We sell drain and pipe equipment from a catalogue to small contractors, councils and training centres. They need a tethered, wheeled pipeline inspection crawler to film sewers that nobody can enter.

1. Volume is 200 a year. We have general machining, sheet-metal, welding, moulding, printing and assembly shops, and the usual outside suppliers of castings, extrusions, gears, rubber, heat treatment, finishes, circuit boards and catalogue parts.
2. It drives in pipes from DN250 to DN700. The crew adapts it on site with hand tools.
3. From DN300 to DN700 the lens can be set on the pipe's axis from above ground, over its full range within 40 s.
4. It films 1080p, sweeps a whole joint in 20 s without ever having to unwind, and looks at least 120 degrees to either side. It brings its own light, a scale for measuring cracks, and a view to the rear.
5. It reaches 0.5 m/s in DN450 and larger and 0.25 m/s in smaller pipes. It climbs a wet 20 degree slope while dragging 60 N of tether, and can steer there.
6. It works from our existing reel: 60 V DC, at most 350 W at the crawler, 1.4 ohm of tether, data on two wires, and a six-pin plug with an M20 x 1.5 nut.
7. It stands sewage and grit, sealed to IP68 at 1 bar. The operator learns of a leak before the electronics are lost.
8. If it dies, the tether hauls it back. The towing point takes 1,500 N.
9. It goes down a 600 mm manhole on a rope, hooked and unhooked from above. The lifting points take 600 N together.
10. It weighs no more than 25 kg.
11. A damaged camera assembly can be exchanged without opening any sealed room.

# The design

**What the pipe asks of the machine**

1. **Loads.** I size for 28.2 kg, because my mass estimate comes out above the 25 kg asked. That is 277 N. On 20 degrees the crawler needs 277 x sin 20 + 60 = 155 N. On a 230 mm tyre that is 155 x 0.115 = 17.8 N m, or 8.9 N m a side. Skidding round a bend adds to it. Four tyres at 69 N, a grip of 0.6 and a 126 mm lever resist with 21 N m. Over a 286 mm track that is 73 N, or 8.4 N m a side. One side can therefore need 17.3 N m.

**Two wheel sizes on one hub**

2. **Small wheels alone lose.** A 132 mm wheel suits DN250. In DN700, however, the pipe's axis lies 274 mm above such wheels' axles, and my lens reaches 232 mm. Large wheels alone are 363 mm wide and cannot enter DN250. So the small wheels stay on, and an extension carries a 230 mm tyre outboard of each end wheel. One M8 screw in each axle holds the small wheel, with the large one or without it. The change-over is at DN450. The large tyres sit 143 mm from the crawler's middle, close to the small wheels. At 153 mm they would ride higher up the wall of a DN450 pipe and leave the lens 11 mm too high, though the scrub in a bend would fall from 73 to 68 N.

3. **Drive to the large tyre.** A 6 mm pin, 24 mm off the axis, takes the torque. At 24 N m it sees 1,000 N, or 35 MPa in shear. The split rim squeezes the 52 mm bead to 46 mm, and 24 ribs bite into its bore, so the tyre cannot creep.

**Six driven axles in a body 92 mm wide**

4. **Motors lie lengthwise.** A 42 mm gear motor is 100 mm long without its shaft, so it does not fit across the body. One motor a side lies along the bay and turns the middle axle through 16:32 bevels. It gives 8.5 x 2 x 0.9 = 15 N m continuously and 24 N m at peak. That covers the slope continuously and the turn on the slope for short spells. At 46 rpm the tyre runs at 0.55 m/s.

5. **Spur gears, not chain.** A chain needs a tensioner in a pocket only 10 mm deep. Instead, one 46-tooth idler between each pair of 38-tooth axle gears keeps all wheels turning the same way. Centres of 63 mm give a 252 mm wheelbase, which leaves 22 mm between the large tyres. The idler's pocket and its seal reach 40.4 mm from the axis, and this sets the body's 84 mm height.

6. **Middle wheels.** They stop the belly from grounding on a step. At 132 mm they would overlap the end wheels by 6 mm, so they are 110 mm. They turn at the same speed as the larger wheels, so they scrub when they touch.

7. **Axles and seals.** With the crawler on two large tyres, the outer bearing carries 139 x 111.5 / 28 = 554 N, which is light work for a 6202. Two opposed lip seals run on a hardened, replaceable sleeve, so grit wears the sleeve and not the axle. Axles and sleeves are hardened 420 stainless, which resists sewage less well than 304. I chose it for the hardness; whether it lasts stays open. If a soak in sewage pits it, the sleeves need a ceramic coating.

**Raising the lens straight up**

8. **Scissor, not swing arm.** A 280 mm arm swung from 6 to 55 degrees would carry the head 118 mm along the pipe, over the nose. Crossed links of the same length lift it straight, by 200 mm.

9. **Screw drive.** I allow 65 N for the deck, neck and head. When folded, the nut must pull 65 / tan 6 = 620 N. A Tr10 x 2 screw with 1.1 N m gives about 1,050 N at a friction of 0.15. It holds the load without a brake. The thread runs dry so that it keeps no sand. At a friction of 0.3 it gives only about 630 N, so a dirty thread leaves almost no reserve, and the sliders' friction can use it up. The current limit must therefore rise near the folded height, where the motor has 2 N m to give; what the links then see has to be worked out.

10. **Jamming against the roof.** The motor's current limit caps the pull at 1,400 N. At 55 degrees that lifts with 1,000 N a side. If the roof pushes back over the crawler's middle, the links see about 160 MPa. At the deck's front end they see about 360 MPa, beyond the 210 MPa yield of 304. The links therefore depend on the controller, which stops the lift when the current rises above what the height needs. That is no safeguard if it fails, so they must be cut from a steel that yields above 360 MPa, such as duplex 2205.

**Seeing the whole wall**

11. **Endless roll, limited swing.** A slip ring in the hollow roll shaft carries power and video, so the roll never has to unwind. The swing has a stop at 135 degrees each way, so a loose spiral of cable is enough there. Both axes use a 0.25 N m geared stepper with a slip clutch. The roll gets 0.25 x 63/17 x 0.9 = 0.83 N m through gears, the swing about 0.47 N m through a belt. Seal drag should be the main load; it is to be tested.

12. **Light and scale.** Six flood lamps sit in the neck and four twin lamps above and below the lens. Two lasers 39 mm apart put a scale on the wall. A heater keeps the window clear.

**Keeping water out, and knowing when it gets in**

13. **Separate rooms.** The drive bay, tail bay, lift well and camera head each hold dry nitrogen and a pressure sensor, so a leak shows as a change in pressure. Lids seal on 1.5 mm cord in 1.1 mm grooves, a squeeze of 27 %.

14. **Power and cables.** At 350 W the tether leaves 60 - 1.4 x 7 = 50 V. A 36 to 75 V converter in the tail makes 24 V. Two retractile coils follow the lift: one to its motor, one to the head.

**Down the shaft and back**

15. **Hooks and towing eye.** The rope hooks stand 94 mm ahead of the middle, so that the crawler hangs tail down. The eye is 26 x 4.76 mm with a 12 mm hole: 1,500 / (14 x 4.76) = 23 MPa. Without power the wheels are free to turn.

**Making 200 a year**

- Chassis, housings, neck, fork and lids: 6061-T6, milled and anodised. A casting would need the same seats machined, and its porosity checked at 1 bar.
- Axles, sleeves, shafts, trunnions and carriers: turned; running surfaces on axles and sleeves are ground after hardening.
- Drive gears: hobbed 16MnCr5, case-hardened.
- Links, top rails, hooks, eye and guard plates: laser-cut 304; the links have to change to the stronger steel. Base rails: sawn from 304 angle.
- Small tyres: rubber moulded onto their hubs.
- Bought: motors, bevels, lead screw, bearings, seals, large tyres, slip ring, cameras, lamps, converter, modem and connectors.

**Assembly and service**

1. Fit the feed-through, bevel wheels, axles and gears, then the side covers with their seals. Push in the seal sleeves last.
2. Hang the pinion block and motors from the bay's roof. Fit the drive board and close the belly.
3. Fit the tail electronics, tail plate, towing eye and guard.
4. Pin the links together and screw their rails to the chassis. Add the upper housing with its drive.
5. Build the camera, fork and neck on the bench, then bolt the neck to the housing.
6. Fit the wheels, fill with nitrogen and check for leaks.

To exchange the camera assembly, unplug one cable and undo four screws. It comes away sealed.

**Check against the brief**

- DN250 to DN700: met by geometry. In a 250 mm bore no rigid part except the wheels reaches more than 100 mm from the pipe's axis. Hand tools: met, one 6 mm key changes the wheels.
- Lens on the axis, DN300 to DN700: met on the small wheels below DN450 and on the large ones from there, as the speed calls for. It needs 35 to 197 mm above the axles and has 32 to 232 mm. DN450 is the tightest: the large tyres' shoulders, 176.5 mm from the middle at a radius of 104.5 mm, put the pipe's axis √(225² - 176.5²) - 104.5 = 35 mm above the axles, which leaves 3 mm to spare. Shoulders 2 mm further out would use up nearly all of that, so the bought tyres must be measured before release.
- Lift within 40 s: met at rated speed with a clean thread. 118 mm of nut travel at 4.3 mm/s takes 27 s.
- Joint sweep: 17 s at the rated speed; to be tested with the seals' drag. Side view: met, 135 degrees.
- 1080p, light and rear view: met, by the zoom camera, ten lamps and a camera in the tail plate. Crack scale: accuracy to be tested.
- Speed: not shown, though the rated 46 rpm just gives it. In DN450 the large tyres run on their shoulders, at a radius of 104 mm, which gives 0.50 m/s; in DN250 the small ones run at 54 mm, which gives 0.26 m/s. Large tyres squashed by 2 mm fall short, so the loaded speed has to be measured; if it is too low, the motors need a lower ratio than 43:1.
- Wet slope: torque met. Driving straight up needs a grip of 155 / 260 = 0.6, and steering there needs more. Both are to be tested; slime may defeat them. A full skid turn there needs at least (155 / 2 + 73) / 130 = 1.2, far above the 0.6 I reckon with, and more grip also scrubs harder, so no tread alone will do. The controller therefore steers there in wide curves only. Steering on the slope stays missed until their scrub is worked out and the tyres get a softer or grit-faced tread, which wears faster and has to be chosen by trial.
- Reel: plug, voltage and two-wire data met. Power to be tested: the drive board draws up to 24 x 12.5 = 300 W, and the head, modem and converter's loss bring the total to about the 350 W limit. If it goes over, the controller must hold the board below 12.5 A.
- Sewage and grit, IP68 at 1 bar and leak warning: to be tested.
- Towing: strength met for a pull along the pipe, with 23 MPa in the eye and 1,500 / (2 x 14.2) = 53 MPa of shear in its two M5 screws; a slanting pull bends the eye and has to be worked out; drag of the unpowered gears to be tested.
- Manhole: the folded section, 363 x 230 mm, passes. At about 610 mm long without the tether's plug, the crawler must hang steeply; the angle has to be worked out from its centre of gravity, then tested.
- Lifting points: designed for 300 N each. Their strength, and hooking and unhooking from above, are to be tested.
- 25 kg: missed, at an estimated 28 kg. Without the large tyres (4 x 0.88 kg) it is under 25 kg. Some 3 kg must come out of the chassis, side covers, rims, hubs and hub extensions; what each can spare has to be worked out. The lighter crawler then needs slightly more grip on the slope, 144 / 230 = 0.63.
- Exchange of the camera assembly: met.

**Too heavy and short of grip**

The model that follows still has the 28 kg and the present treads, and the scrub in wide curves is not worked out. All three hold up its release, as do the lift's 304 links.

design.py (build123d, millimetres) builds the pieces and their assembly, and ends with product, the parts list, where each made piece names the folder of its shop programs. Part 1 of 5:

FILE: design.py
"""Wheeled pipeline inspection crawler: six driven axles, a scissor lift and a roll-and-swing camera head.
It looks along -y; its left side is +x."""

import math
from functools import cache

from build123d import *


# ---------------------------------------------------------------- general
PITCH = {2: 0.4, 2.5: 0.45, 3: 0.5, 4: 0.7, 5: 0.8, 6: 1.0, 8: 1.25}  # ISO coarse threads
CLEAR = {2: 2.4, 2.5: 2.9, 3: 3.4, 4: 4.5, 5: 5.5, 6: 6.6}  # ISO 273 clearance holes
LEAD = 0.5  # lead-in of bores and shaft ends
SLIP, RUN, TIGHT = 0.04, 0.03, 0.02  # play of a spigot and of a reamed bush; interference of a press fit, and of the bearings' N7 seats
PUSH, SEAL_LEAD = 0.01, 25  # play of a bearing ring that is pushed home by hand; degrees of the taper that leads a seal onto its track (DIN 3760)
CORD, GROOVE_W, GROOVE_DEEP, GROOVE_OFF = 1.5, 2, 1.1, 2.4  # lid seals: cord, its groove, and the groove's middle outside the room
PRESS, END_FLOAT = 0.04, 0.2  # interference in a link's eye; play left in a stack between two bearings
MAGNET, KEY_AIR = (4, 2), 0.2
CLIPS = {8: (7.6, 0.8), 25: (23.9, 1.2)}  # DIN 471: groove, thickness; the groove is 0.1 wider
X, Y, Z = Vector(1, 0, 0), Vector(0, 1, 0), Vector(0, 0, 1)
SIDES = (1, -1)  # left, right

# ---------------------------------------------------------------- wheels (along an axle, from the crawler's middle plane)
TYRE_D, TYRE_W, TYRE_BEAD, TREAD, TREAD_BLOCKS, TYRE_AT = 230, 76, 99.5, 3.5, 44, 143
TYRE_BEAD_W, TYRE_RIB_AT, TYRE_RIB = 52, (87, 37.3), 2.4  # a round rib runs along each sidewall
AXLE_Z = TYRE_D / 2
RIM_D, RIM_BEAD, RIM_HALF, RIM_WELL, RIM_LIP = 125, 102, 32, 96, 110
RIM_SQUEEZE, RIM_RIB_D, RIM_RIBS, RIM_FLUTE, RIM_LEAD = 3, 106, 24, 12, 5  # each flange squeezes the tyre's bead, and ribs bite into its bore
RIM_SEAT = TYRE_BEAD_W / 2 - RIM_SQUEEZE
RIM_LEDGE, RIM_LEDGE_D = 28.5, 109
RIM_BORE, RIM_HUB, RIM_HUB_HIGH, RIM_WEB, SPOKES, SPOKE_W, RIM_PCD = 42, 50, 18, 5, 8, 4, 70
HUB_D, HUB_FACE, HUB_END, HUB_CUP, HUB_DISH = 80, 76, 101, 66, (70, 1)
HUB_AT, HUB_FLOOR, HUB_PILOT_END, HUB_RECESS, HUB_LEAD = 80, 91, 98, 38, 1
DRIVE_PIN, DRIVE_PIN_AT, DRIVE_PIN_IN = (6, 14), (0, 24), 8  # carries the torque from a hub to its extension
INNER_TYRE_D, INNER_LUGS, MIDDLE_TYRE_D, MIDDLE_LUGS, TYRE_BAND, LUG_W, LUG_HIGH = 132, 22, 110, 18, 8, 9, 5
EXT_D, EXT_FLANGE_D, EXT_FLANGE_T, EXT_CUP, EXT_FLOOR, EXT_END, EXT_WAY = 62, 82, 8, 34, 95, 160, 9
EXT_SEAT, WASHER_BORE, WASHER_D, WASHER_T = TYRE_AT - RIM_WEB, 8.4, 32, 3.04

# ---------------------------------------------------------------- wheel drive
MODULE, AXLE_TEETH, IDLER_TEETH, GEAR_W, BACKLASH = 1.5, 38, 46, 8, 0.12
MESH = MODULE * (AXLE_TEETH + IDLER_TEETH) / 2
AXLES, IDLERS = (-2 * MESH, 0, 2 * MESH), (-MESH, MESH)
AXLE_D, AXLE_COLLAR, AXLE_HEX, AXLE_STUB, AXLE_TIP = 15, 19, 12, 13, 13.5
AXLE_BEARING, WHEEL_BEARING = (15, 32, 9), (15, 35, 11)
AXLE_SEAL, SLEEVE_NOSE, SLEEVE_FLANGE, SLEEVE_FLANGE_T, SLEEVE_RING_AT = (20, 30, 5), 18, 30, 2.5, 72  # DIN 3760, on a sleeve
GEAR_KEY, BEVEL_KEY = (5, 14, 3), (5, 12, 3)  # DIN 6885: width, length, depth in the shaft
GEAR_BOSS, GEAR_NOSE = 25, (22, 0.8)
IDLER_PIN, IDLER_PIN_L, IDLER_BUSH, IDLER_HOLE, IDLER_PCD = 10, 24, 14, 13, 40
BEVEL_PINION, BEVEL_WHEEL, BEVEL_FACE, BEVEL_WEB = 16, 32, 8, 10.5
BEVEL_PINION_SCREW, BEVEL_WHEEL_SCREW = 29.5, 18.7  # set screws, from the cones' apex
MOTOR_OFF, MOTOR_AT = 3, 41  # each motor lies off the middle, so that it meets its own bevel wheel only
DRIVE_MOTOR = dict(d=42, gear=46, can=42, cap=12, boss=25, pcd=32, thread=4, shaft=8, out=32, flat=26, to_flat=3, pilot=(6, 7))
GUIDE_W, GUIDE_DEEP, GUIDE_END = 18, 2, 57  # a groove in the bay's roof lines up the pinion block and both motor brackets
BLOCK_W, BLOCK_L, BLOCK_LOW, BLOCK_SCREWS, PILOT_BUSH = GUIDE_W - SLIP, 30, -9, [(-4.5, -5), (4.5, 5)], (6, 8, 6)
BRACKET_T, BRACKET_W, BRACKET_FOOT, BRACKET_FOOT_T = 6, 49, 10, 5
BRACKET_SCREWS = [(x, -MOTOR_AT + BRACKET_T + 5) for x in (-18, 18)]
CARRIER_SPIGOT, CARRIER_FLANGE, CARRIER_FLANGE_T, CARRIER_PCD, CARRIER_RING = 42, 58, 4, 50, 39
CARRIER_BOSS, CARRIER_NOSE, CARRIER_RIB, CARRIER_RIB_T = 41, 36, 28, 2

# ---------------------------------------------------------------- chassis (from the middle of the middle axles)
BODY_HALF, BODY_TOP, NOSE, TAIL, NOSE_CHAMFER = 46, 42, -163, 215, 7
NOSE_RECESS_W, NOSE_RECESS = 32, 8
GEAR_FLOOR, GEAR_ROOM, GEAR_WAIST, AXLE_WAY = 36, 1, 12, 27
BAY_HALF, BAY_END, BAY_ROOF, BAY_R = 25, 149, 27, 8.5
TAIL_BAY_W, TAIL_BAY_H, TAIL_BAY_AT, TAIL_BAY_R = 66, 58, 169, 6
COVER_T, COVER_END, COVER_EDGE = 8, 162, 2
COVER_FACE = BODY_HALF + COVER_T
HOOK_SCREWS = [(-111, 36), (-95, 36)]
COVER_SCREWS = [(-y, z) for y, z in HOOK_SCREWS] + [(s * y, z) for s in SIDES for y, z in ((29, 36), (29, -36), (95, -36), (155, 24), (155, -24))]
BELLY_LID_W, BELLY_LID_L, BELLY_LID_T, BELLY_EDGE = 76, 310, 4, 1.5
BELLY_SCREWS = [(s * 32.5, 45 * k) for s in SIDES for k in range(-3, 4)]
TAIL_T = 8
TAIL_SCREWS = [(s * x, t * z) for s in SIDES for t in SIDES for x, z in ((41, 24), (20, 37))]
TETHER_AT, REAR_CAMERA_AT, LIFT_GLAND_AT, TAIL_VALVE_AT = (0, -12), (18, 15), (-20, 16), (-24, -18)
TAIL_THREADS, PORT_THREADS = {20: 1.5, 16: 1, 12: 1.5, 8: 1}, {8: 1}  # fine threads of the fittings: size, pitch
FEED_AT, HEAD_GLAND_AT, BAY_VALVE_AT = (0, -19), (-19, 198), (12, 112)
FEED_D, FEED_L, FEED_FLANGE, FEED_FLANGE_T, FEED_EARS, FEED_RING = 16, 14, 19, 3, 14, 13.5  # its bore passes the plugs on its leads
FEED_SCREWS = [(FEED_AT[0] + s * FEED_EARS, FEED_AT[1]) for s in SIDES]
LINE_PLUG, LINE_PLUG_AT = (16, 20, 8), (204, -4)  # joins the lift cable to the feed-through's leads, on the tail bay's right wall
CLIP_AT, CLIP_LOOP, CLIP_W, CLIP_T, CLIP_LEG = (HEAD_GLAND_AT[0], 122), 9.6, 12, 1.6, 11.5  # holds the head cable clear of the links
CLIP_SCREW = (CLIP_AT[0] + CLIP_LEG, CLIP_AT[1])
RESISTOR, RESISTOR_AT, PRESSURE_SENSOR, TAIL_SENSOR_AT = (16, 21, 5), (-16.5, -90), (8, 8, 4), (-22, 203)
MODULE_SIZE, MODULE_Z, CONVERTER_T, MODEM_T = (58, 37), 9.5, 13, 10  # quarter brick
MODULE_SCREWS = [(s * 23.6, MODULE_Z + s * 13.1) for s in SIDES]
EYE_W, EYE_T, EYE_HOLE, EYE_AT, EYE_SCREWS = 26, 4.76, 12, 240, (180, 202)
GUARD_ROD, GUARD_HALF, GUARD_FRONT, GUARD_Z, GUARD_BEND, GUARD_LEG, GUARD_JOG = 10, 58, -350, -32, 20, 16.5, 45
GUARD_X, GUARD_PLATE_W, GUARD_PLATE_T, GUARD_PLATE_Z, GUARD_PLATE_R, GUARD_SCREWS, GUARD_SEAT = 31, 17, 4.76, (-40, 26), 6, (17, -12), 4.5
GUARD_AT, GUARD_SOCKET = NOSE + GUARD_SEAT - GUARD_PLATE_T, 13  # the plates are sunk, so that the folded neck passes their screws' heads
GUARD_ROOT = NOSE + GUARD_SEAT + GUARD_SOCKET - 1  # the rod's ends pass through the plates into sockets in the nose, which take its bending
HOOK_T, HOOK_R, HOOK_W, HOOK_AT, HOOK_FOOT, HOOK_HEEL = 7.94, 24, 7, (-94, 70), (30, 42), 6
SPACER_T = 4.76  # under each hook, so that a 10 mm link passes between it and the folded lift
HOOK_X = COVER_FACE + SPACER_T + HOOK_T / 2
DRIVE_BOARD, BOARD_T, DRIVE_BOARD_HOLE = (46, 180), 1.6, 3.2
DRIVE_BOARD_SCREWS = [(s * 19, t * (MOTOR_AT - BRACKET_T / 2)) for s in SIDES for t in SIDES]

# ---------------------------------------------------------------- lift
LINK_L, LINK_T, LINK_FOOT_R, LINK_MID_R, LINK_TOP_R = 280, 4.76, 7.5, 12, 9
LINK_ANGLE, LINK_LOW, LINK_HIGH = 35, 6, 55  # as drawn, folded, raised: 200 of rise
INNER_LINK_X, OUTER_LINK_X, RAIL_X = 30, 36, 42
PIVOT_Y, PIVOT_Z, PIN = 137, 168, 8
BUSH_D, BUSH_L, BUSH_FLANGE, BUSH_FLANGE_T = 10, 4.5, 15, 1
SLOT_W, TOP_SLOT_W = 10.1, 10.3  # milled; laser-cut
SLOT_OVER = 1  # the slots run on past the sliders' travel
TOP_SLOT_Z = -0.1  # the top rails rest on the sliders before the nut's play is used up
CROSS_D, CROSS_END = 10, 46.7
CENTRE_CLIP_AT = INNER_LINK_X - 1.2
ANGLE, ANGLE_T, BASE_RAIL_END = 20, 3, 176
BASE_RAIL_SCREWS = [(31, y) for y in (-148, -122, 154, 168)]


def slider_y(angle):
    return PIVOT_Y - LINK_L * math.cos(math.radians(angle))


SLIDER_Y, RISE = slider_y(LINK_ANGLE), LINK_L * math.sin(math.radians(LINK_ANGLE))
DECK_Z = PIVOT_Z + RISE

# upper housing (heights from the upper pivots)
DECK_FRONT, DECK_REAR, DECK_UNDER, DECK_SIDE, DECK_SEAT, DECK_TOP, DECK_SLOPE = -167, 205, 10, 12, 19, 25, 13
CARRIAGE_HALF, CARRIAGE_L, CARRIAGE_H = 34.8, 16, 19
LIFT_STOP, SCREW_BUSH_T = slider_y(LINK_HIGH) + CARRIAGE_L / 2, 10  # the carriage stops on the rear bush's flange
BELLY_FRONT = LIFT_STOP + SCREW_BUSH_T
BELLY_HALF, BELLY_LOW, BELLY_END, BELLY_WALL, BELLY_CHAMFER = 24, -29, 90, 14, 5  # folded, it leaves the head cable 11 over the chassis
SHEET_T, SHEET_BEND = 1.52, 2  # of the lift's black cover: a web under the screw and a skirt along each side
WEB_TOP, WEB_FRONT, WEB_REAR, WEB_NOSE, WEB_NOSE_W = -11, -126, BELLY_FRONT - 1, -152, 22  # the nose passes the head's plug
SKIRT_LOW, SKIRT_LIP, SKIRT_FRONT, SKIRT_RELIEF = -35, -20, -76, 1  # folded, the skirts stop a cable's thickness short of the chassis
SIDE_SCREWS = [(46, -23), (76, -23)]  # hold the cover; under the well, so that their holes stay blind
SADDLE_HALF, SADDLE_LOW, SADDLE_FRONT, TAIL_BLOCK, DECK_R = 29.5, -22, 124, 153, 6
TAIL_CHAMFER = 3  # keeps the tail block off the base rails when the lift is folded
REST_L, REST_LOW = 8, CROSS_D / 2 - LINK_L * math.sin(math.radians(LINK_LOW))  # a pad under the saddle, which lands on the pivot shaft and stops the folded lift
LUG_Y, LUG_L, LUG_LOW = 16, 12, 2
LID_FRONT, LID_REAR = -150, 168
LID_SCREWS = [(s * 27.5, -136 + 96 * k) for s in SIDES for k in range(4)]
WELL_HALF, WELL_FRONT, WELL_REAR, WELL_SHELF, WELL_END, CHANNEL_FLOOR, WAY_FLOOR, WELL_SENSOR_AT = 19.5, -140, 158, -18, 130, 13, -2, (2, 151.5)
TOP_RAIL_T, TOP_RAIL_Z, TOP_RAIL_END, TOP_SLOT_END = 3.04, (-14, 12), 166, 2
TOP_RAIL_SCREWS = [(-160, 0), (LUG_Y, 6), (159, 0)]
SCREW_D, SCREW_LEAD, SCREW_TIP, SCREW_TAIL, SCREW_SHOULDER = 10, 2, 6, 8, 9  # Tr10 x 2
NUT_D, NUT_L, NUT_BORE, NUT_FLANGE, NUT_FLANGE_T, NUT_SCREWS = 14, 13, 10.5, 32, 3, [(-12, 0), (12, 0)]
WIPER, NUT_COLLAR = (SCREW_D, NUT_D, CARRIAGE_L - NUT_L), 16  # one wiper in the nut's collar, one behind the nut in the carriage
SCREW_SEAL, THRUST, SCREW_SHIM = (10, 16, 4), (8, 16, 5), (8, 14, 1)
SCREW_BORE, SCREW_BUSH_FLANGE, SCREW_BUSH_SPIGOT, SCREW_BUSH_RING, SCREW_BUSH_SCREWS, SCREW_BUSH_SUNK = 18, 40, 6, 15.5, [(-14.5, 0), (14.5, 0)], 4.4
SEAL_FLOOR, SHIM_FLOOR = -1.3, 0.8  # in the rear bush, from the belly's front
FRONT_BUSH_D, FRONT_BUSH_L, FRONT_SEAL_T, BUSH_PRESS = 10, 9, 2, 0.05
THRUST_AT = BELLY_FRONT + SCREW_BUSH_SPIGOT
COUPLING_AT, COUPLING_D, COUPLING_L, COUPLING_PIN, COUPLING_SET = THRUST_AT + THRUST[2], 16, 22, 5, 17
LIFT_MOTOR_AT, LIFT_BRACKET_T, LIFT_BRACKET_W, LIFT_BRACKET_TOP = 36, 7, 2 * WELL_HALF - SLIP, 15  # the well's walls centre the bracket
LIFT_MOTOR = dict(d=32, gear=39, can=40, cap=10, boss=16, pcd=26, thread=3, shaft=6, out=18, flat=14, to_flat=2.5)
LIFT_BRACKET_SCREWS = (-15.5, 15.5)
PLUG_AT, DECK_VALVE_AT = (-13, 3), (12, 3)

# ---------------------------------------------------------------- neck (heights from the upper pivots)
ROLL_Z, ROLL_ANGLE = -50, -5
NECK_FRONT, NECK_SPLIT, NECK_HALF, NECK_BEVEL, NECK_EDGE = -195, -188, 62, 7, 1
NECK_OUTLINE = [(33, 24), (NECK_HALF, -5), (NECK_HALF, -97), (42, -97), (30, -86)]
NECK_ROOM = [(10, 8), (17, 15), (31, 15), (33, -3), (54, -9), (54, -56), (48, -62), (48, -72), (54, -78), (54, -89), (46, -89), (44, -79)]
NECK_SCREWS = [(0, 18.5)] + [(s * x, z) for s in SIDES for x, z in ((43.5, 4), (57, -67), (36, -85.5))]
FLOOD_LAMPS = [(s * x, z) for s in SIDES for x, z in ((22, 6), (49, -19), (50, -84))]
FLOOD_D, FLOOD_SEAT, FLOOD_T, FLOOD_DEEP = 20, 20.1, 6, 4.5
NECK_NOTCHES, NECK_NOTCH_W, NECK_NOTCH_IN, NECK_NOTCH_FLOOR = (-30, -46, -62, -78), 3.6, 59.5, -177  # across the bevel of each side
NECK_FLOOR, NECK_WELL, NECK_BOSS, NECK_BOSS_D = -181, -170, 9, 46
TONGUE_END, TONGUE_LOW = -153, -8  # the neck's tongue lies under the deck, between the top rails
TONGUE_FLOOR = TONGUE_END - WIPER[2]  # of the notch that takes the nut's collar
FRONT_BUSH_AT = TONGUE_FLOOR - FRONT_SEAL_T - FRONT_BUSH_L
NECK_BOLTS, NECK_BOLT_SUNK = [(s * 24, -160) for s in SIDES], 5
NECK_DOWEL, NECK_DOWEL_IN, NECK_DOWELS = (3, 8), 5, [(s * 38, 10) for s in SIDES]  # line up the two roll bearings
ROLL_BEARING, ROLL_SEAL, ROLL_SHOULDER, ROLL_WAY = (25, 37, 7), (28, 35, 4), 26.6, 33  # 6805
ROLL_MODULE, ROLL_TEETH, ROLL_PINION, ROLL_GEAR_W, ROLL_KEY = 0.8, 63, 17, 5, (3, 6, 1.8)
ROLL_MESH, ROLL_MOTOR_ANGLE = ROLL_MODULE * (ROLL_TEETH + ROLL_PINION) / 2, 55
ROLL_MOTOR_AT = (ROLL_MESH * math.cos(math.radians(ROLL_MOTOR_ANGLE)), ROLL_Z + ROLL_MESH * math.sin(math.radians(ROLL_MOTOR_ANGLE)))
STEPPER_D, STEPPER_L, STEPPER_EARS, STEPPER_SHAFT, STEPPER_FLAT, STEPPER_OUT, POD_D = 20, 25, 13, 4, 1.5, 7.5, 26
STEPPER_EAR_W, STEPPER_EAR_T, STEPPER_SLIDE = 7, 1, 1  # it slides either way across its ears, which tensions the belt
STEPPER_BORE = STEPPER_D + 0.1
STEPPER_BACK, STEPPER_LEAD_AT, STEPPER_WAY = 1.6, 4, 4  # its lead leaves the rear face off the axis; in the neck it has room behind the motor and a way along the bore
STEPPER_WAY_AT = (ROLL_MOTOR_AT[0], ROLL_MOTOR_AT[1] + STEPPER_D / 2 + 1)
GEAR_GUARD_GAP, GEAR_GUARD_T, GEAR_GUARD_AIR, GEAR_GUARD_LUG, GEAR_GUARD_PCD = 1, 1.2, 0.3, (6.4, 2), 64
AXIS_BOARD, AXIS_BOARD_HOLES, NECK_BOARD_AT, NECK_BOARD_FLOOR, NECK_BOARD_SEAT, BOARD_BOSS = 32, 10, (-37, -40), -173, -174, 5.5
HEAD_SOCKET_AT, HEAD_PLUG_L, NECK_VALVE_AT, ROLL_MAGNET_R = (-18, -17), 34, (-34, -17), 21
INDEX_AT, INDEX_WAY, INDEX_SUNK = (22.5, ROLL_Z), 31, 1.2  # its lead passes under the gear guard
SLIP_D, SLIP_L, ROLL_SHAFT_END, GAS_WAY = 12.5, 20, -171, (4, 9.4)  # nitrogen passes the slip ring in a keyway: width, and reach from the axis
STUB_D, STUB_FLATS, STUB_OUT, SLIP_HATCH, SLIP_WAY_FLOOR = 5, 4, 6.5, 14, -168.6  # the slip ring's stub and leads come out through the neck's back
KEEPER_W, KEEPER_Z, KEEPER_SCREW, SLIP_PLUG, SLIP_PLUG_Z = 8, (ROLL_Z - 4, ROLL_Z + 12.5), (0, ROLL_Z + 10), (11, 8, 4), -63
CAP_Z, CAP_HALF, CAP_HIGH, CAP_CORNER, CAP_T, CAP_WALL, CAP_SUNK = -53, 14, 28, 16, 10, 1.5, 4  # folded, the cap lies in the nose's recess
CAP_ROOM, CAP_SCREWS = (18, 7.5), [(-9 * s, CAP_Z + 23 * s) for s in SIDES]

# ---------------------------------------------------------------- head (from the crossing of its two axes)
SWING_Y, SWING_RANGE = -289, 135
FORK_REAR, FORK_WALL, FORK_TIP, FORK_HALF, FORK_GAP, FORK_ARM, FORK_NOSE = 80, 47.5, -34, 35, 28, 26, 8
FORK_ROOM, FORK_FLOOR, FLANGE_D, FLANGE_T, FLANGE_PCD = 46, 51, 68, 4, 60
FIN_W, FIN_DEEP, FINS = 3, 3, (-14, -7, 0, 7, 14)
CHEEK_T, CHEEK_CHAMFER, CHEEK_WALL, CHEEK_ROOM, CHEEK_NOTCHES, CHEEK_NOTCH_FLOOR = 10, 9, 1.5, (-15.5, 74.5, 15.5), (-13, 0, 13), 3
CHEEK_SCREWS = [(y, s * 21.5) for s in SIDES for y in (-16, 22, 72)]
SWING_MOTOR_Y, SWING_MOTOR_X, SWING_EAR_ANGLE, FORK_WAY = 61.1, STEPPER_EAR_T - FORK_HALF, 60, 18
BELT_PITCH, BELT_W, BELT_X, SMALL_PULLEY, LARGE_PULLEY = 3, 6, 39.2, 14, 28  # HTD 3M belt of 186
STOP_PIN, STOP_R, STOP_GROOVE = (3, 10), 20, (3.6, 3)  # ends the swing
SWING_BEARING, TRUNNION_SEAT, TRUNNION_END, TRUNNION_WAY, TRUNNION_GAS_WAY = (12, 18, 4), 10, 8, 5, 4  # 6701
TRUNNION_TRACK, TRUNNION_SHOULDER, SHELL_MOUTH, SHELL_STEP, TRUNNION_HEX = 11.8, 11.2, 10.9, 24, 8
TRUNNION_RING, TRUNNION_GROOVE, E_CLIP = (8, 1), (1.3, 0.8), (7, 14, 0.9)  # O-ring: bore, cord; its groove: width, depth; DIN 6799: groove, outside, thickness
WAVE_WASHER, WAVE_HIGH = (14.8, 17.8, 0.2), 0.8  # under the left bearing: it loads both with 14 N, and takes up 0.3 either way
BACK_UP = (SWING_BEARING[0], 14.2, 1)  # bridges the washer's room, and so keeps the left seal in its gland
SHELL_R, SHELL_HALF, SHELL_CROWN, SHELL_FACE = 46, 27.5, 19, -20
SHELL_ROOM, SHELL_FLOOR, SHELL_LEDGE, SHELL_LEDGE_Y = (43, 44), 31, (43, 57), -15
DESICCANT, DESICCANT_Y = (24, 30, 1.5), 10  # over the camera
MASK_FACE, MASK_BROW, MASK_SCREW_Z = -34, (-26, 38), 35.5
LENS_PLATE, LENS_PLATE_T, LENS_OPEN = (54, 46), 3, (27, 32)
LENS_SCREWS = [(s * 20.5, t * 16.5) for s in SIDES for t in SIDES]
WINDOW_D, WINDOW_SEAT, WINDOW_T, LENS_WAY = 32, 32.2, 2, 26
LAMP_D, LAMP_T, LAMP_FLOOR = 11, 5, -23
LAMPS = [(s * 10.5, t * 31) for s in SIDES for t in SIDES]
LASER_D, LASER_L, LASERS = 4, 8, [(s * 19.5, 26.5) for s in SIDES]
LASER_WINDOW, LASER_WINDOW_AT = (6, 1), -29
ZOOM, ZOOM_BARREL, ZOOM_SCREWS, CAMERA_BRACKET_T, CAMERA_BRACKET_Z = (34, 40, 45), (24, 14), [(-13, -16), (13, 16)], 1.52, 25.3


# ================================================================ features that many pieces share
def at_x(x):
    """Sketch plane across x; its coordinates are (y, z) and its normal is +x."""
    return Plane.YZ.offset(x)


def at_y(y):
    """Sketch plane across y; its coordinates are (x, z) and its normal is -y."""
    return Plane.XZ.offset(-y)


def at_z(z):
    return Plane.XY.offset(z)


def ring(pcd, count, start=45):
    return [(pcd / 2 * math.cos(a), pcd / 2 * math.sin(a)) for a in (math.radians(start + 360 * k / count) for k in range(count))]


def both(half):
    """A closed outline from its right half."""
    return half + [(-u, v) for u, v in reversed(half)]


def outline(points, radius=0):
    with BuildSketch() as sketch:
        with BuildLine():
            Polyline(*points, close=True)
        make_face()
        if radius:
            fillet(sketch.vertices(), radius)
    return sketch.sketch


def oblong(u0, u1, v0, v1, radius=0):
    return outline([(u0, v0), (u1, v0), (u1, v1), (u0, v1)], radius)


def disc(d, spots=((0, 0),)):
    with BuildSketch() as sketch:
        with Locations(*spots):
            Circle(d / 2)
    return sketch.sketch


def slot(u0, u1, v, width):
    with BuildSketch() as sketch:
        with Locations(((u0 + u1) / 2, v)):
            SlotCenterToCenter(abs(u1 - u0), width)
    return sketch.sketch


def pad(plane, sketch, depth, mode=Mode.ADD):
    """Extrudes a sketch along the plane's normal."""
    extrude(plane * sketch, abs(depth), dir=plane.z_dir * math.copysign(1, depth), mode=mode)


def cut(plane, sketch, depth):
    pad(plane, sketch, depth, Mode.SUBTRACT)


def drill(plane, spots, d, depth):
    cut(plane, disc(d, spots), depth)


def tap(plane, spots, size, depth, pitch=None):
    """Blind tapped holes; the core hole goes two pitches further."""
    pitch = pitch or PITCH[size]
    drill(plane, spots, size, depth)
    drill(plane, spots, round(size - pitch, 1), depth + math.copysign(2 * pitch, depth))


def countersink(plane, spots, d, hole, way):
    """90 degree cones from d at the plane down to the hole, along way (1 or -1) times the normal."""
    deep = (d - hole) / 2
    add([Solid.make_cone(d / 2, hole / 2, deep, Plane(plane.from_local_coords(p), z_dir=plane.z_dir * way)) for p in spots], mode=Mode.SUBTRACT)


def seat(plane, spots, d, depth):
    """Bores with their lead-in."""
    drill(plane, spots, d, depth)
    countersink(plane, spots, d + 2 * LEAD, d, math.copysign(1, depth))


def section(points, leads=()):
    """Half section of a turned piece from (diameter, z) corners; those numbered in leads are chamfered."""
    corners = []
    for k, (d, z) in enumerate(points):
        here = Vector(d / 2, z)
        near = [Vector(e / 2, w) for e, w in (points[k - 1], points[(k + 1) % len(points)])]
        corners += [here + (p - here).normalized() * LEAD for p in near] if k in leads else [here]
    return outline(corners)


def taper(d, small):
    """Length of a seal's lead-in from small up to d."""
    return round((d - small) / 2 / math.tan(math.radians(SEAL_LEAD)), 1)


def turn(sketch, mode=Mode.ADD):
    revolve(Plane.XZ * sketch, Axis.Z, mode=mode)


def around(sketch, by):
    return Face(sketch.face().outer_wire().offset_2d(by))


def groove(room):
    """The groove for a lid's cord, round a room."""
    return Face(around(room, GROOVE_OFF + GROOVE_W / 2).outer_wire(), [around(room, GROOVE_OFF - GROOVE_W / 2).outer_wire()])


def cord(room):
    """A cord ring as it lies in its groove, under z = 0."""
    path = Pos(0, 0, CORD / 2 - GROOVE_DEEP) * around(room, GROOVE_OFF).outer_wire()
    with BuildPart() as part:
        with BuildSketch(Plane(path @ 0, z_dir=path % 0)):
            Circle(CORD / 2)
        sweep(path=path)
    return part.part


def flank(module, teeth, backlash):
    """Root, start, middle and tip of an involute flank of 20 degrees, as (radius, half angle)."""
    pitch = module * teeth / 2
    base, root, tip = pitch * math.cos(math.radians(20)), pitch - 1.25 * module, pitch + module
    involute = lambda r: math.tan(math.acos(min(base / r, 1))) - math.acos(min(base / r, 1))
    half = lambda r: (math.pi * module - backlash) / (4 * pitch) + involute(pitch) - involute(r)
    return [(r, half(r)) for r in (root, max(base, root + 0.2 * module), pitch, tip)]


def spur(module, teeth, backlash):
    """Outline of a spur gear with a tooth on +x."""
    (root, a0), (low, a1), (pitch, a2), (tip, a3) = flank(module, teeth, backlash)
    step, edges = 2 * math.pi / teeth, []
    for k in range(teeth):
        p = lambda r, a: Vector(r * math.cos(a + k * step), r * math.sin(a + k * step))
        edges += [Edge.make_line(p(root, -a0), p(low, -a1)), Edge.make_three_point_arc(p(low, -a1), p(pitch, -a2), p(tip, -a3)),
                  Edge.make_three_point_arc(p(tip, -a3), p(tip, 0), p(tip, a3)), Edge.make_three_point_arc(p(tip, a3), p(pitch, a2), p(low, a1)),
                  Edge.make_line(p(low, a1), p(root, a0)), Edge.make_three_point_arc(p(root, a0), p(root, step / 2), p(root, step - a0))]
    return Face(Wire(edges))


def hexagon(across):
    with BuildSketch() as sketch:
        RegularPolygon(across / 2, 6, major_radius=False)
    return sketch.sketch


def key_top(shaft, key):
    return shaft / 2 + key[0] - key[2]


def keyway(shaft, key):
    return oblong(0, key_top(shaft, key) + KEY_AIR, -key[0] / 2, key[0] / 2)


def key_outline(key):
    width, length, _ = key
    return slot((width - length) / 2, (length - width) / 2, 0, width)


def key_floor(shaft, key, z):
    return Plane((shaft / 2 - key[2], 0, z), x_dir=Z, z_dir=X)


def key_seat(shaft, key, z):
    """A seat for a round-ended key on a shaft's +x side."""
    cut(key_floor(shaft, key, z), key_outline(key), key[0])


# ================================================================ chassis
@cache
def gear_room():
    with BuildSketch() as sketch:
        with Locations(*[(y, 0) for y in AXLES]):
            Circle(MODULE * (AXLE_TEETH + 2) / 2 + GEAR_ROOM)
        with Locations(*[(y, 0) for y in IDLERS]):
            Circle(MODULE * (IDLER_TEETH + 2) / 2 + GEAR_ROOM)
        fillet([v for v in sketch.vertices() if abs(v.Y) > 1], GEAR_WAIST)
    return sketch.sketch


def drive_bay():
    return oblong(-BAY_HALF, BAY_HALF, -BAY_END, BAY_END, BAY_R)


def roof_guide():
    return oblong(-GUIDE_W / 2, GUIDE_W / 2, -GUIDE_END, GUIDE_END, BAY_R)


def tail_bay():
    return oblong(-TAIL_BAY_W / 2, TAIL_BAY_W / 2, -TAIL_BAY_H / 2, TAIL_BAY_H / 2, TAIL_BAY_R)


def guard_seat(s):
    half = GUARD_PLATE_W / 2 + 0.5
    return oblong(s * GUARD_X - half, s * GUARD_X + half, -BODY_TOP - 10, GUARD_PLATE_Z[1] + 0.5, GUARD_PLATE_R + 0.5)


def make_chassis():
    low = BODY_TOP - NOSE_CHAMFER
    with BuildPart() as part:
        side = [(NOSE, -low), (NOSE + NOSE_CHAMFER, -BODY_TOP), (TAIL, -BODY_TOP), (TAIL, BODY_TOP), (NOSE + NOSE_CHAMFER, BODY_TOP), (NOSE, low)]
        pad(at_x(-BODY_HALF), outline(side), 2 * BODY_HALF)
        # nose: the recess and the seats of the guard
        cut(at_y(NOSE), oblong(-NOSE_RECESS_W / 2, NOSE_RECESS_W / 2, -BODY_TOP, BODY_TOP), -NOSE_RECESS)
        for s in SIDES:
            cut(at_y(NOSE), guard_seat(s), -GUARD_SEAT)
        tap(at_y(NOSE + GUARD_SEAT), [(s * GUARD_X, z) for s in SIDES for z in GUARD_SCREWS], 5, -11)
        seat(at_y(NOSE + GUARD_SEAT), [(s * GUARD_X, GUARD_Z) for s in SIDES], GUARD_ROD + 0.1, -GUARD_SOCKET)
        # drive bay, open below
        under = at_z(-BODY_TOP)
        cut(under, drive_bay(), BODY_TOP + BAY_ROOF)
        cut(under, groove(drive_bay()), GROOVE_DEEP)
        tap(under, BELLY_SCREWS, 3, 7)
        tap(under, [(0, y) for y in EYE_SCREWS], 5, 9)
        tap(at_z(BAY_ROOF), [(s * x, s * y) for s in SIDES for x, y in BRACKET_SCREWS], 4, 8)
        tap(at_z(BAY_ROOF), [RESISTOR_AT], 3, 7)
        cut(at_z(BAY_ROOF), roof_guide(), GUIDE_DEEP)
        tap(at_z(BAY_ROOF + GUIDE_DEEP), BLOCK_SCREWS, 4, 9)
        # tail bay, open to the rear
        cut(at_y(TAIL), tail_bay(), TAIL - TAIL_BAY_AT)
        cut(at_y(TAIL), groove(tail_bay()), GROOVE_DEEP)
        tap(at_y(TAIL), TAIL_SCREWS, 4, 9)
        tap(at_y(TAIL_BAY_AT), MODULE_SCREWS + FEED_SCREWS, 3, 8)
        seat(at_y(TAIL_BAY_AT), [FEED_AT], FEED_D, TAIL_BAY_AT - BAY_END)
        # gear pockets in both sides
        for s in SIDES:
            face, floor = at_x(s * BODY_HALF), at_x(s * GEAR_FLOOR)
            cut(face, gear_room(), -s * (BODY_HALF - GEAR_FLOOR))
            cut(face, groove(gear_room()), -s * GROOVE_DEEP)
            seat(floor, [(y, 0) for y in AXLES], AXLE_BEARING[1] + PUSH, -s * (AXLE_BEARING[2] + END_FLOAT))
            drill(floor, [(y, 0) for y in AXLES], AXLE_WAY, -s * GEAR_FLOOR)
            drill(floor, [(y, 0) for y in IDLERS], IDLER_PIN - TIGHT, -s * GEAR_FLOOR)
            tap(face, COVER_SCREWS + HOOK_SCREWS, 4, -s * 11)
        # top: lift rails, cable clip, valve and cable outlet (both M8 x 1)
        tap(at_z(BODY_TOP), [(s * x, y) for s in SIDES for x, y in BASE_RAIL_SCREWS], 4, -8)
        tap(at_z(BODY_TOP), [CLIP_SCREW], 5, -8)
        drill(at_z(BODY_TOP), [BAY_VALVE_AT, HEAD_GLAND_AT], 8, BAY_ROOF - BODY_TOP)
    return part.part


def cover_outline():
    low = BODY_TOP - NOSE_CHAMFER
    return outline(both([(COVER_END - NOSE_CHAMFER, -BODY_TOP), (COVER_END, -low), (COVER_END, low), (COVER_END - NOSE_CHAMFER, BODY_TOP)]))


def make_gear_cover():
    """Its inner face lies on z = 0; x runs along the crawler."""
    axles = [(y, 0) for y in AXLES]
    with BuildPart() as part:
        pad(at_z(0), cover_outline(), COVER_T)
        chamfer([e for e in part.edges().group_by(Axis.Z)[-1] if abs(e.center().X) > 1], COVER_EDGE)
        top = at_z(COVER_T)
        seat(top, axles, CARRIER_SPIGOT, -COVER_T)
        tap(top, [(y + u, v) for y in AXLES for u, v in ring(CARRIER_PCD, 4)], 3, -5)
        drill(top, COVER_SCREWS + HOOK_SCREWS, CLEAR[4], -COVER_T)
        drill(top, COVER_SCREWS + HOOK_SCREWS, 8, -4)
        seat(at_z(0), [(y, 0) for y in IDLERS], IDLER_PIN + TIGHT, 4)  # the idlers' pins are the cover's dowels
    return part.part


def belly_outline():
    return oblong(-BELLY_LID_W / 2, BELLY_LID_W / 2, -BELLY_LID_L / 2, BELLY_LID_L / 2, 6)


def make_belly_lid():
    """Its sealing face lies on z = 0."""
    with BuildPart() as part:
        pad(at_z(0), belly_outline(), BELLY_LID_T)
        chamfer(part.edges().group_by(Axis.Z)[-1], BELLY_EDGE)
        drill(at_z(0), BELLY_SCREWS, CLEAR[3], BELLY_LID_T)
        countersink(at_z(BELLY_LID_T), BELLY_SCREWS, 6.72, CLEAR[3], -1)  # ISO 10642
    return part.part


def make_tail_plate():
    """Its sealing face lies on y = 0."""
    with BuildPart() as part:
        pad(at_y(0), oblong(-BODY_HALF, BODY_HALF, -BODY_TOP, BODY_TOP), -TAIL_T)
        drill(at_y(0), TAIL_SCREWS, CLEAR[4], -TAIL_T)
        drill(at_y(TAIL_T), TAIL_SCREWS, 8, 4)
        for spot, thread in zip((TETHER_AT, REAR_CAMERA_AT, LIFT_GLAND_AT, TAIL_VALVE_AT), TAIL_THREADS):
            drill(at_y(0), [spot], thread, -TAIL_T)
    return part.part


def make_towing_eye():
    """Takes the tether's bridle."""
    with BuildPart() as part:
        pad(at_z(0), slot(EYE_SCREWS[0], EYE_AT, 0, EYE_W), EYE_T)
        drill(at_z(0), [(y, 0) for y in EYE_SCREWS], CLEAR[5], EYE_T)
        drill(at_z(0), [(EYE_AT, 0)], EYE_HOLE, EYE_T)
    return part.part


def make_hook():
    """A lowering rope's hook, open to the rear; x runs along the crawler."""
    (u, v), (low, high), inner = HOOK_AT, HOOK_FOOT, HOOK_R - HOOK_W
    with BuildPart() as part:
        with BuildSketch() as sketch:
            with BuildLine():
                Polyline((u - HOOK_R, v), (u - HOOK_R, low), (u + HOOK_HEEL, low), (u + HOOK_HEEL, high), (u - inner, high + 4), (u - inner, v))
                ThreePointArc((u - inner, v), (u, v + inner), (u + inner, v))
                ThreePointArc((u + inner, v), (u + inner + HOOK_W / 2, v - HOOK_W / 2), (u + HOOK_R, v))
                ThreePointArc((u + HOOK_R, v), (u, v + HOOK_R), (u - HOOK_R, v))
            make_face()
            fillet([p for p in sketch.vertices() if p.Y < v - HOOK_W], 3)
        extrude(amount=HOOK_T)
        drill(at_z(0), HOOK_SCREWS, CLEAR[4], HOOK_T)
    return part.part


def make_hook_spacer():
    with BuildPart() as part:
        pad(at_z(0), oblong(HOOK_AT[0] - HOOK_R, HOOK_AT[0] + HOOK_HEEL, *HOOK_FOOT, 3), SPACER_T)
        drill(at_z(0), HOOK_SCREWS, CLEAR[4], SPACER_T)
    return part.part


def guard_corners():
    """Corners of the guard's centre line, from one socket to the other."""
    jog = GUARD_AT - GUARD_LEG - GUARD_BEND * math.tan(math.radians(GUARD_JOG / 2))
    return both([(GUARD_X, GUARD_ROOT), (GUARD_X, jog), (GUARD_HALF, jog - (GUARD_HALF - GUARD_X) / math.tan(math.radians(GUARD_JOG))), (GUARD_HALF, GUARD_FRONT)])


def make_guard_rod():
    with BuildPart() as part:
        with BuildLine() as path:
            FilletPolyline(*guard_corners(), radius=GUARD_BEND)
        with BuildSketch(Plane((GUARD_X, GUARD_ROOT, 0), z_dir=-Y)):
            Circle(GUARD_ROD / 2)
        sweep(path=path.line)
    return part.part


def make_guard_plate():
    with BuildPart() as part:
        pad(at_z(0), oblong(-GUARD_PLATE_W / 2, GUARD_PLATE_W / 2, *GUARD_PLATE_Z, GUARD_PLATE_R), GUARD_PLATE_T)
        drill(at_z(0), [(0, z) for z in GUARD_SCREWS], CLEAR[5], GUARD_PLATE_T)
        drill(at_z(0), [(0, GUARD_Z)], GUARD_ROD + 0.2, GUARD_PLATE_T)
    return part.part


# ================================================================ wheel drive (round pieces: z runs out along the axle)
# The wheel screw draws hub, seal sleeve, outer bearing and gear against the axle's collar, with or without the large wheel.
AXLE_START, GEAR_AT, BEARING_AT = GEAR_FLOOR - AXLE_BEARING[2], GEAR_FLOOR + 1.5, COVER_FACE
SLEEVE_AT, HEX_AT, AXLE_END = BEARING_AT + WHEEL_BEARING[2], HUB_AT - 0.5, HUB_FLOOR - 1
SEALS_AT = SLEEVE_AT + CARRIER_RIB_T + AXLE_SEAL[2]  # where the two seals meet back to back
GEAR_HUB = BEARING_AT - GEAR_AT
GEAR_KEY_AT, BEVEL_KEY_AT = (GEAR_AT + BEARING_AT) / 2, (MOTOR_OFF + BEVEL_WEB + AXLE_START) / 2
AXLE_THREAD = 20  # depth of the wheel screw's thread


def carrier_section():
    d, bore, spigot, outer = WHEEL_BEARING[1] - TIGHT, AXLE_SEAL[1], CARRIER_SPIGOT - SLIP, COVER_FACE + CARRIER_FLANGE_T
    ring_at, ring_d, relief = BODY_HALF + 3, CARRIER_SPIGOT - 2 * GROOVE_DEEP, WHEEL_BEARING[1] + 0.5
    rib, end = SEALS_AT - AXLE_SEAL[2], SEALS_AT + AXLE_SEAL[2]
    return section([(relief, BODY_HALF), (spigot, BODY_HALF), (spigot, ring_at), (ring_d, ring_at), (ring_d, ring_at + GROOVE_W), (spigot, ring_at + GROOVE_W),
                    (spigot, COVER_FACE), (CARRIER_FLANGE, COVER_FACE), (CARRIER_FLANGE, outer), (CARRIER_BOSS, outer), (CARRIER_BOSS, rib), (CARRIER_NOSE, rib),
                    (CARRIER_NOSE, end), (bore, end), (bore, rib), (CARRIER_RIB, rib), (CARRIER_RIB, SLEEVE_AT), (d, SLEEVE_AT), (d, BEARING_AT - 1), (relief, BEARING_AT - 2)],
                   (0, 1, 8, 10, 12, 13))


def make_seal_carrier():
    with BuildPart() as part:
        turn(carrier_section())
        drill(at_z(COVER_FACE), ring(CARRIER_PCD, 4), CLEAR[3], CARRIER_FLANGE_T)
    return part.part


def sleeve_section(grind=0):
    """The seals' track. It is pushed in last, taper first; its flange shields the outer seal and is the hub's shoulder."""
    d, bore, root, flange = AXLE_SEAL[0], AXLE_D + TIGHT - grind, AXLE_D + 2 * GROOVE_DEEP, HUB_AT - SLEEVE_FLANGE_T
    ring_groove = [(bore, SLEEVE_RING_AT + GROOVE_W), (root, SLEEVE_RING_AT + GROOVE_W), (root, SLEEVE_RING_AT), (bore, SLEEVE_RING_AT)]
    return section([(bore, SLEEVE_AT), (SLEEVE_NOSE, SLEEVE_AT), (d, SLEEVE_AT + taper(d, SLEEVE_NOSE)), (d, flange), (SLEEVE_FLANGE, flange), (SLEEVE_FLANGE, HUB_AT),
                    (bore, HUB_AT), *ring_groove], (3, 5))


def make_seal_sleeve():
    with BuildPart() as part:
        turn(sleeve_section())
    return part.part


def axle_section(middle):
    """The inner bearing is pressed on; all that lies beyond the collar slides on, over a taper."""
    journal = AXLE_D - PUSH
    stub = [(0, MOTOR_OFF + BEVEL_WEB), (AXLE_STUB - TIGHT, MOTOR_OFF + BEVEL_WEB), (AXLE_STUB - TIGHT, AXLE_START)] if middle else [(0, AXLE_START)]
    n = len(stub)
    return section(stub + [(AXLE_D, AXLE_START), (AXLE_D, GEAR_FLOOR), (AXLE_COLLAR, GEAR_FLOOR), (AXLE_COLLAR, GEAR_AT), (journal, GEAR_AT),
                           (journal, HEX_AT - taper(AXLE_D, AXLE_TIP)), (AXLE_TIP, HEX_AT), (AXLE_TIP, AXLE_END), (0, AXLE_END)], (1, n, n + 7))


def axle(middle):
    with BuildPart() as part:
        turn(axle_section(middle))
        cut(at_z(HEX_AT), Face(disc(AXLE_COLLAR).wire(), [hexagon(AXLE_HEX - SLIP).wire()]), AXLE_END - HEX_AT)
        tap(at_z(AXLE_END), [(0, 0)], 8, -AXLE_THREAD)
        key_seat(AXLE_D, GEAR_KEY, GEAR_KEY_AT)
        if middle:
            key_seat(AXLE_STUB, BEVEL_KEY, BEVEL_KEY_AT)
    return part.part


def make_end_axle():
    return axle(False)


def make_middle_axle():
    return axle(True)


def axle_gear_section(grind=0):
    tip, bore = MODULE * (AXLE_TEETH + 2), AXLE_D + TIGHT - grind
    nose, step = GEAR_NOSE[0], GEAR_HUB - GEAR_NOSE[1]
    return section([(bore, 0), (tip, 0), (tip, GEAR_W), (GEAR_BOSS, GEAR_W), (GEAR_BOSS, step), (nose, step), (nose, GEAR_HUB), (bore, GEAR_HUB)], (0,))


def make_axle_gear():
    with BuildPart() as part:
        pad(at_z(0), spur(MODULE, AXLE_TEETH, BACKLASH), GEAR_W)
        pad(at_z(GEAR_W), disc(GEAR_BOSS), GEAR_HUB - GEAR_W - GEAR_NOSE[1])
        pad(at_z(GEAR_HUB), disc(GEAR_NOSE[0]), -GEAR_NOSE[1])  # bears on the bearing's inner ring
        seat(at_z(0), [(0, 0)], AXLE_D + TIGHT, GEAR_HUB)
        cut(at_z(0), keyway(AXLE_D, GEAR_KEY), GEAR_HUB)
    return part.part

def idler_section(grind=0):
    tip, bore = MODULE * (IDLER_TEETH + 2), IDLER_BUSH - TIGHT - grind
    return section([(bore, 0), (tip, 0), (tip, GEAR_W), (bore, GEAR_W)], (3,))


def make_idler():
    with BuildPart() as part:
        pad(at_z(0), spur(MODULE, IDLER_TEETH, BACKLASH), GEAR_W)
        seat(at_z(GEAR_W), [(0, 0)], IDLER_BUSH - TIGHT, -GEAR_W)
        drill(at_z(0), ring(IDLER_PCD, 6, 0), IDLER_HOLE, GEAR_W)
    return part.part


BRACKET_TOP = BAY_ROOF + GUIDE_DEEP - 0.2


def bracket_outline(top):
    """Its lower edge is relieved between the two posts of the board."""
    return oblong(-BRACKET_W / 2, BRACKET_W / 2, -BAY_ROOF, top) - slot(-11, 11, -BAY_ROOF - 4.5, 12)


def guided(low, top):
    """Section of what lies in the roof's groove, with its lead-ins."""
    half = BLOCK_W / 2
    return outline(both([(half, low), (half, top - LEAD), (half - LEAD, top)]))


def make_motor_bracket():
    """As it hangs from the bay's roof for the left motor."""
    half, inner = BRACKET_W / 2, -MOTOR_AT + BRACKET_T
    bolts = [(MOTOR_OFF + u, v) for u, v in ring(DRIVE_MOTOR["pcd"], 4)]
    with BuildPart() as part:
        pad(at_y(inner), bracket_outline(BAY_ROOF), BRACKET_T)
        pad(at_y(inner), oblong(-half, half, BAY_ROOF - BRACKET_FOOT_T, BAY_ROOF), -BRACKET_FOOT)
        pad(at_y(-MOTOR_AT), guided(BAY_ROOF, BRACKET_TOP), -BRACKET_T - BRACKET_FOOT)
        drill(at_y(inner), [(MOTOR_OFF, 0)], DRIVE_MOTOR["boss"] + SLIP, BRACKET_T)
        drill(at_y(inner), bolts, CLEAR[4], BRACKET_T)
        drill(at_z(BAY_ROOF), BRACKET_SCREWS, CLEAR[4], -BRACKET_FOOT_T)
        tap(at_z(-BAY_ROOF), [p for p in DRIVE_BOARD_SCREWS if p[1] < 0], 3, 8)
    return part.part


def make_pinion_block():
    """Hangs between the bevel pinions and bears the ends of both motor shafts, so that no pinion is overhung."""
    with BuildPart() as part:
        pad(at_y(BLOCK_L / 2), guided(BLOCK_LOW, BAY_ROOF + GUIDE_DEEP), BLOCK_L)
        for s in SIDES:
            seat(at_y(-s * BLOCK_L / 2), [(s * MOTOR_OFF, 0)], PILOT_BUSH[1] - TIGHT, -s * (PILOT_BUSH[2] + 1))
        drill(at_z(BLOCK_LOW), BLOCK_SCREWS, CLEAR[4], BAY_ROOF + GUIDE_DEEP - BLOCK_LOW)
    return part.part


# ================================================================ wheels
def hub_section():
    """The cup centres the extension of a large wheel."""
    dish, deep = HUB_DISH
    return section([(AXLE_HEX, HUB_AT + HUB_LEAD), (AXLE_HEX + 2 * HUB_LEAD, HUB_AT), (HUB_RECESS, HUB_AT), (HUB_RECESS, HUB_FACE + deep), (dish, HUB_FACE + deep), (dish, HUB_FACE),
                    (HUB_D, HUB_FACE), (HUB_D, HUB_END), (HUB_CUP, HUB_END), (HUB_CUP, HUB_PILOT_END), (EXT_D, HUB_PILOT_END), (EXT_D, HUB_FLOOR), (AXLE_HEX, HUB_FLOOR)], (8, 10))


def make_wheel_hub():
    with BuildPart() as part:
        turn(hub_section())
        cut(at_z(HUB_AT), hexagon(AXLE_HEX), HUB_FLOOR - HUB_AT)
        seat(at_z(HUB_FLOOR), [DRIVE_PIN_AT], DRIVE_PIN[0] + 0.2, -DRIVE_PIN_IN)
    return part.part


def make_wheel_washer():
    with BuildPart() as part:
        pad(at_z(0), disc(WASHER_D), WASHER_T)
        drill(at_z(0), [(0, 0)], WASHER_BORE, WASHER_T)
    return part.part


def lugged_tyre(d, lugs, taper):
    """Rubber on a wheel hub, from its inner face: a smooth band, then lugs that fall away by taper to suit a pipe's wall."""
    r, bore, band, end = d / 2, HUB_D / 2, TYRE_BAND, HUB_END - HUB_FACE - 1
    with BuildPart() as part:
        turn(outline([(bore, 0), (r - 1, 0), (r, 1), (r, band), (r - LUG_HIGH - 1, band), (r - taper - LUG_HIGH, end), (bore, end)]))
        with BuildSketch(Plane.XZ.offset(-LUG_W / 2)):
            with BuildLine():
                Polyline((r - taper, end - 0.5), (bore + 1, end - 0.5), (bore + 1, band - 1), (r - 1, band - 1))
                ThreePointArc((r - 1, band - 1), (r - 0.38 * taper, (band + end) / 2), (r - taper, end - 0.5))
            make_face()
        lug = extrude(amount=LUG_W, dir=-Y, mode=Mode.PRIVATE)
        lug = lug.solid().chamfer(1.5, None, lug.edges().filter_by(GeomType.CIRCLE))
        with PolarLocations(0, lugs):
            add(lug)
    return part.part


def make_inner_tyre():
    return lugged_tyre(INNER_TYRE_D, INNER_LUGS, 12)


def make_middle_tyre():
    return lugged_tyre(MIDDLE_TYRE_D, MIDDLE_LUGS, 7)


def extension_section():
    back, spigot, d = EXT_SEAT - EXT_FLANGE_T, RIM_BORE - SLIP, EXT_D - SLIP
    return section([(EXT_WAY, HUB_FLOOR), (d, HUB_FLOOR), (d, back), (EXT_FLANGE_D, back), (EXT_FLANGE_D, EXT_SEAT), (spigot, EXT_SEAT), (spigot, EXT_END),
                    (EXT_CUP, EXT_END), (EXT_CUP, EXT_FLOOR), (EXT_WAY, EXT_FLOOR)], (1, 3, 6, 7))


def make_hub_extension():
    with BuildPart() as part:
        turn(extension_section())
        seat(at_z(HUB_FLOOR), [DRIVE_PIN_AT], DRIVE_PIN[0] - TIGHT, DRIVE_PIN_IN)
        drill(at_z(EXT_SEAT), ring(RIM_PCD, 4, 22.5), 6, -EXT_FLANGE_T)
    return part.part


def rim_section(dished):
    """Half of a split rim, from the tyre's middle plane; the dish is what the spokes are cut from."""
    bore, ribs, r, flange = RIM_BORE / 2, RIM_RIB_D / 2, RIM_D / 2, RIM_SEAT
    with BuildSketch() as sketch:
        with BuildLine():
            Polyline((bore, RIM_WEB), (bore, LEAD), (bore + LEAD, 0), (TYRE_BEAD / 2 - LEAD, 0), (ribs, RIM_LEAD), (ribs, flange), (r - 1, flange), (r, flange + 1), (r, RIM_HALF - 1), (r - 1, RIM_HALF), (RIM_LIP / 2, RIM_HALF))
            if dished:
                ThreePointArc((RIM_LIP / 2, RIM_HALF), (40, RIM_HALF - 4), (RIM_HUB / 2, RIM_HUB_HIGH))
                Polyline((RIM_HUB / 2, RIM_HUB_HIGH), (bore, RIM_HUB_HIGH), (bore, RIM_WEB))
            else:
                Polyline((RIM_LIP / 2, RIM_HALF), (RIM_WELL / 2, flange), (RIM_WELL / 2, RIM_WEB), (bore, RIM_WEB))
        make_face()
    return sketch.sketch


def rim_pockets(d):
    with BuildSketch() as sketch:
        Circle(d / 2)
        Circle(RIM_HUB / 2, mode=Mode.SUBTRACT)
        with PolarLocations(RIM_D / 4, SPOKES):
            Rectangle(RIM_D / 2, SPOKE_W, mode=Mode.SUBTRACT)
        fillet(sketch.vertices(), 4.2)
    return sketch.sketch


def rim_flutes():
    """Between the ribs that drive the tyre; they reach down to the 4 inch seat."""
    return disc(RIM_FLUTE, ring(RIM_BEAD + RIM_FLUTE, RIM_RIBS, 0))
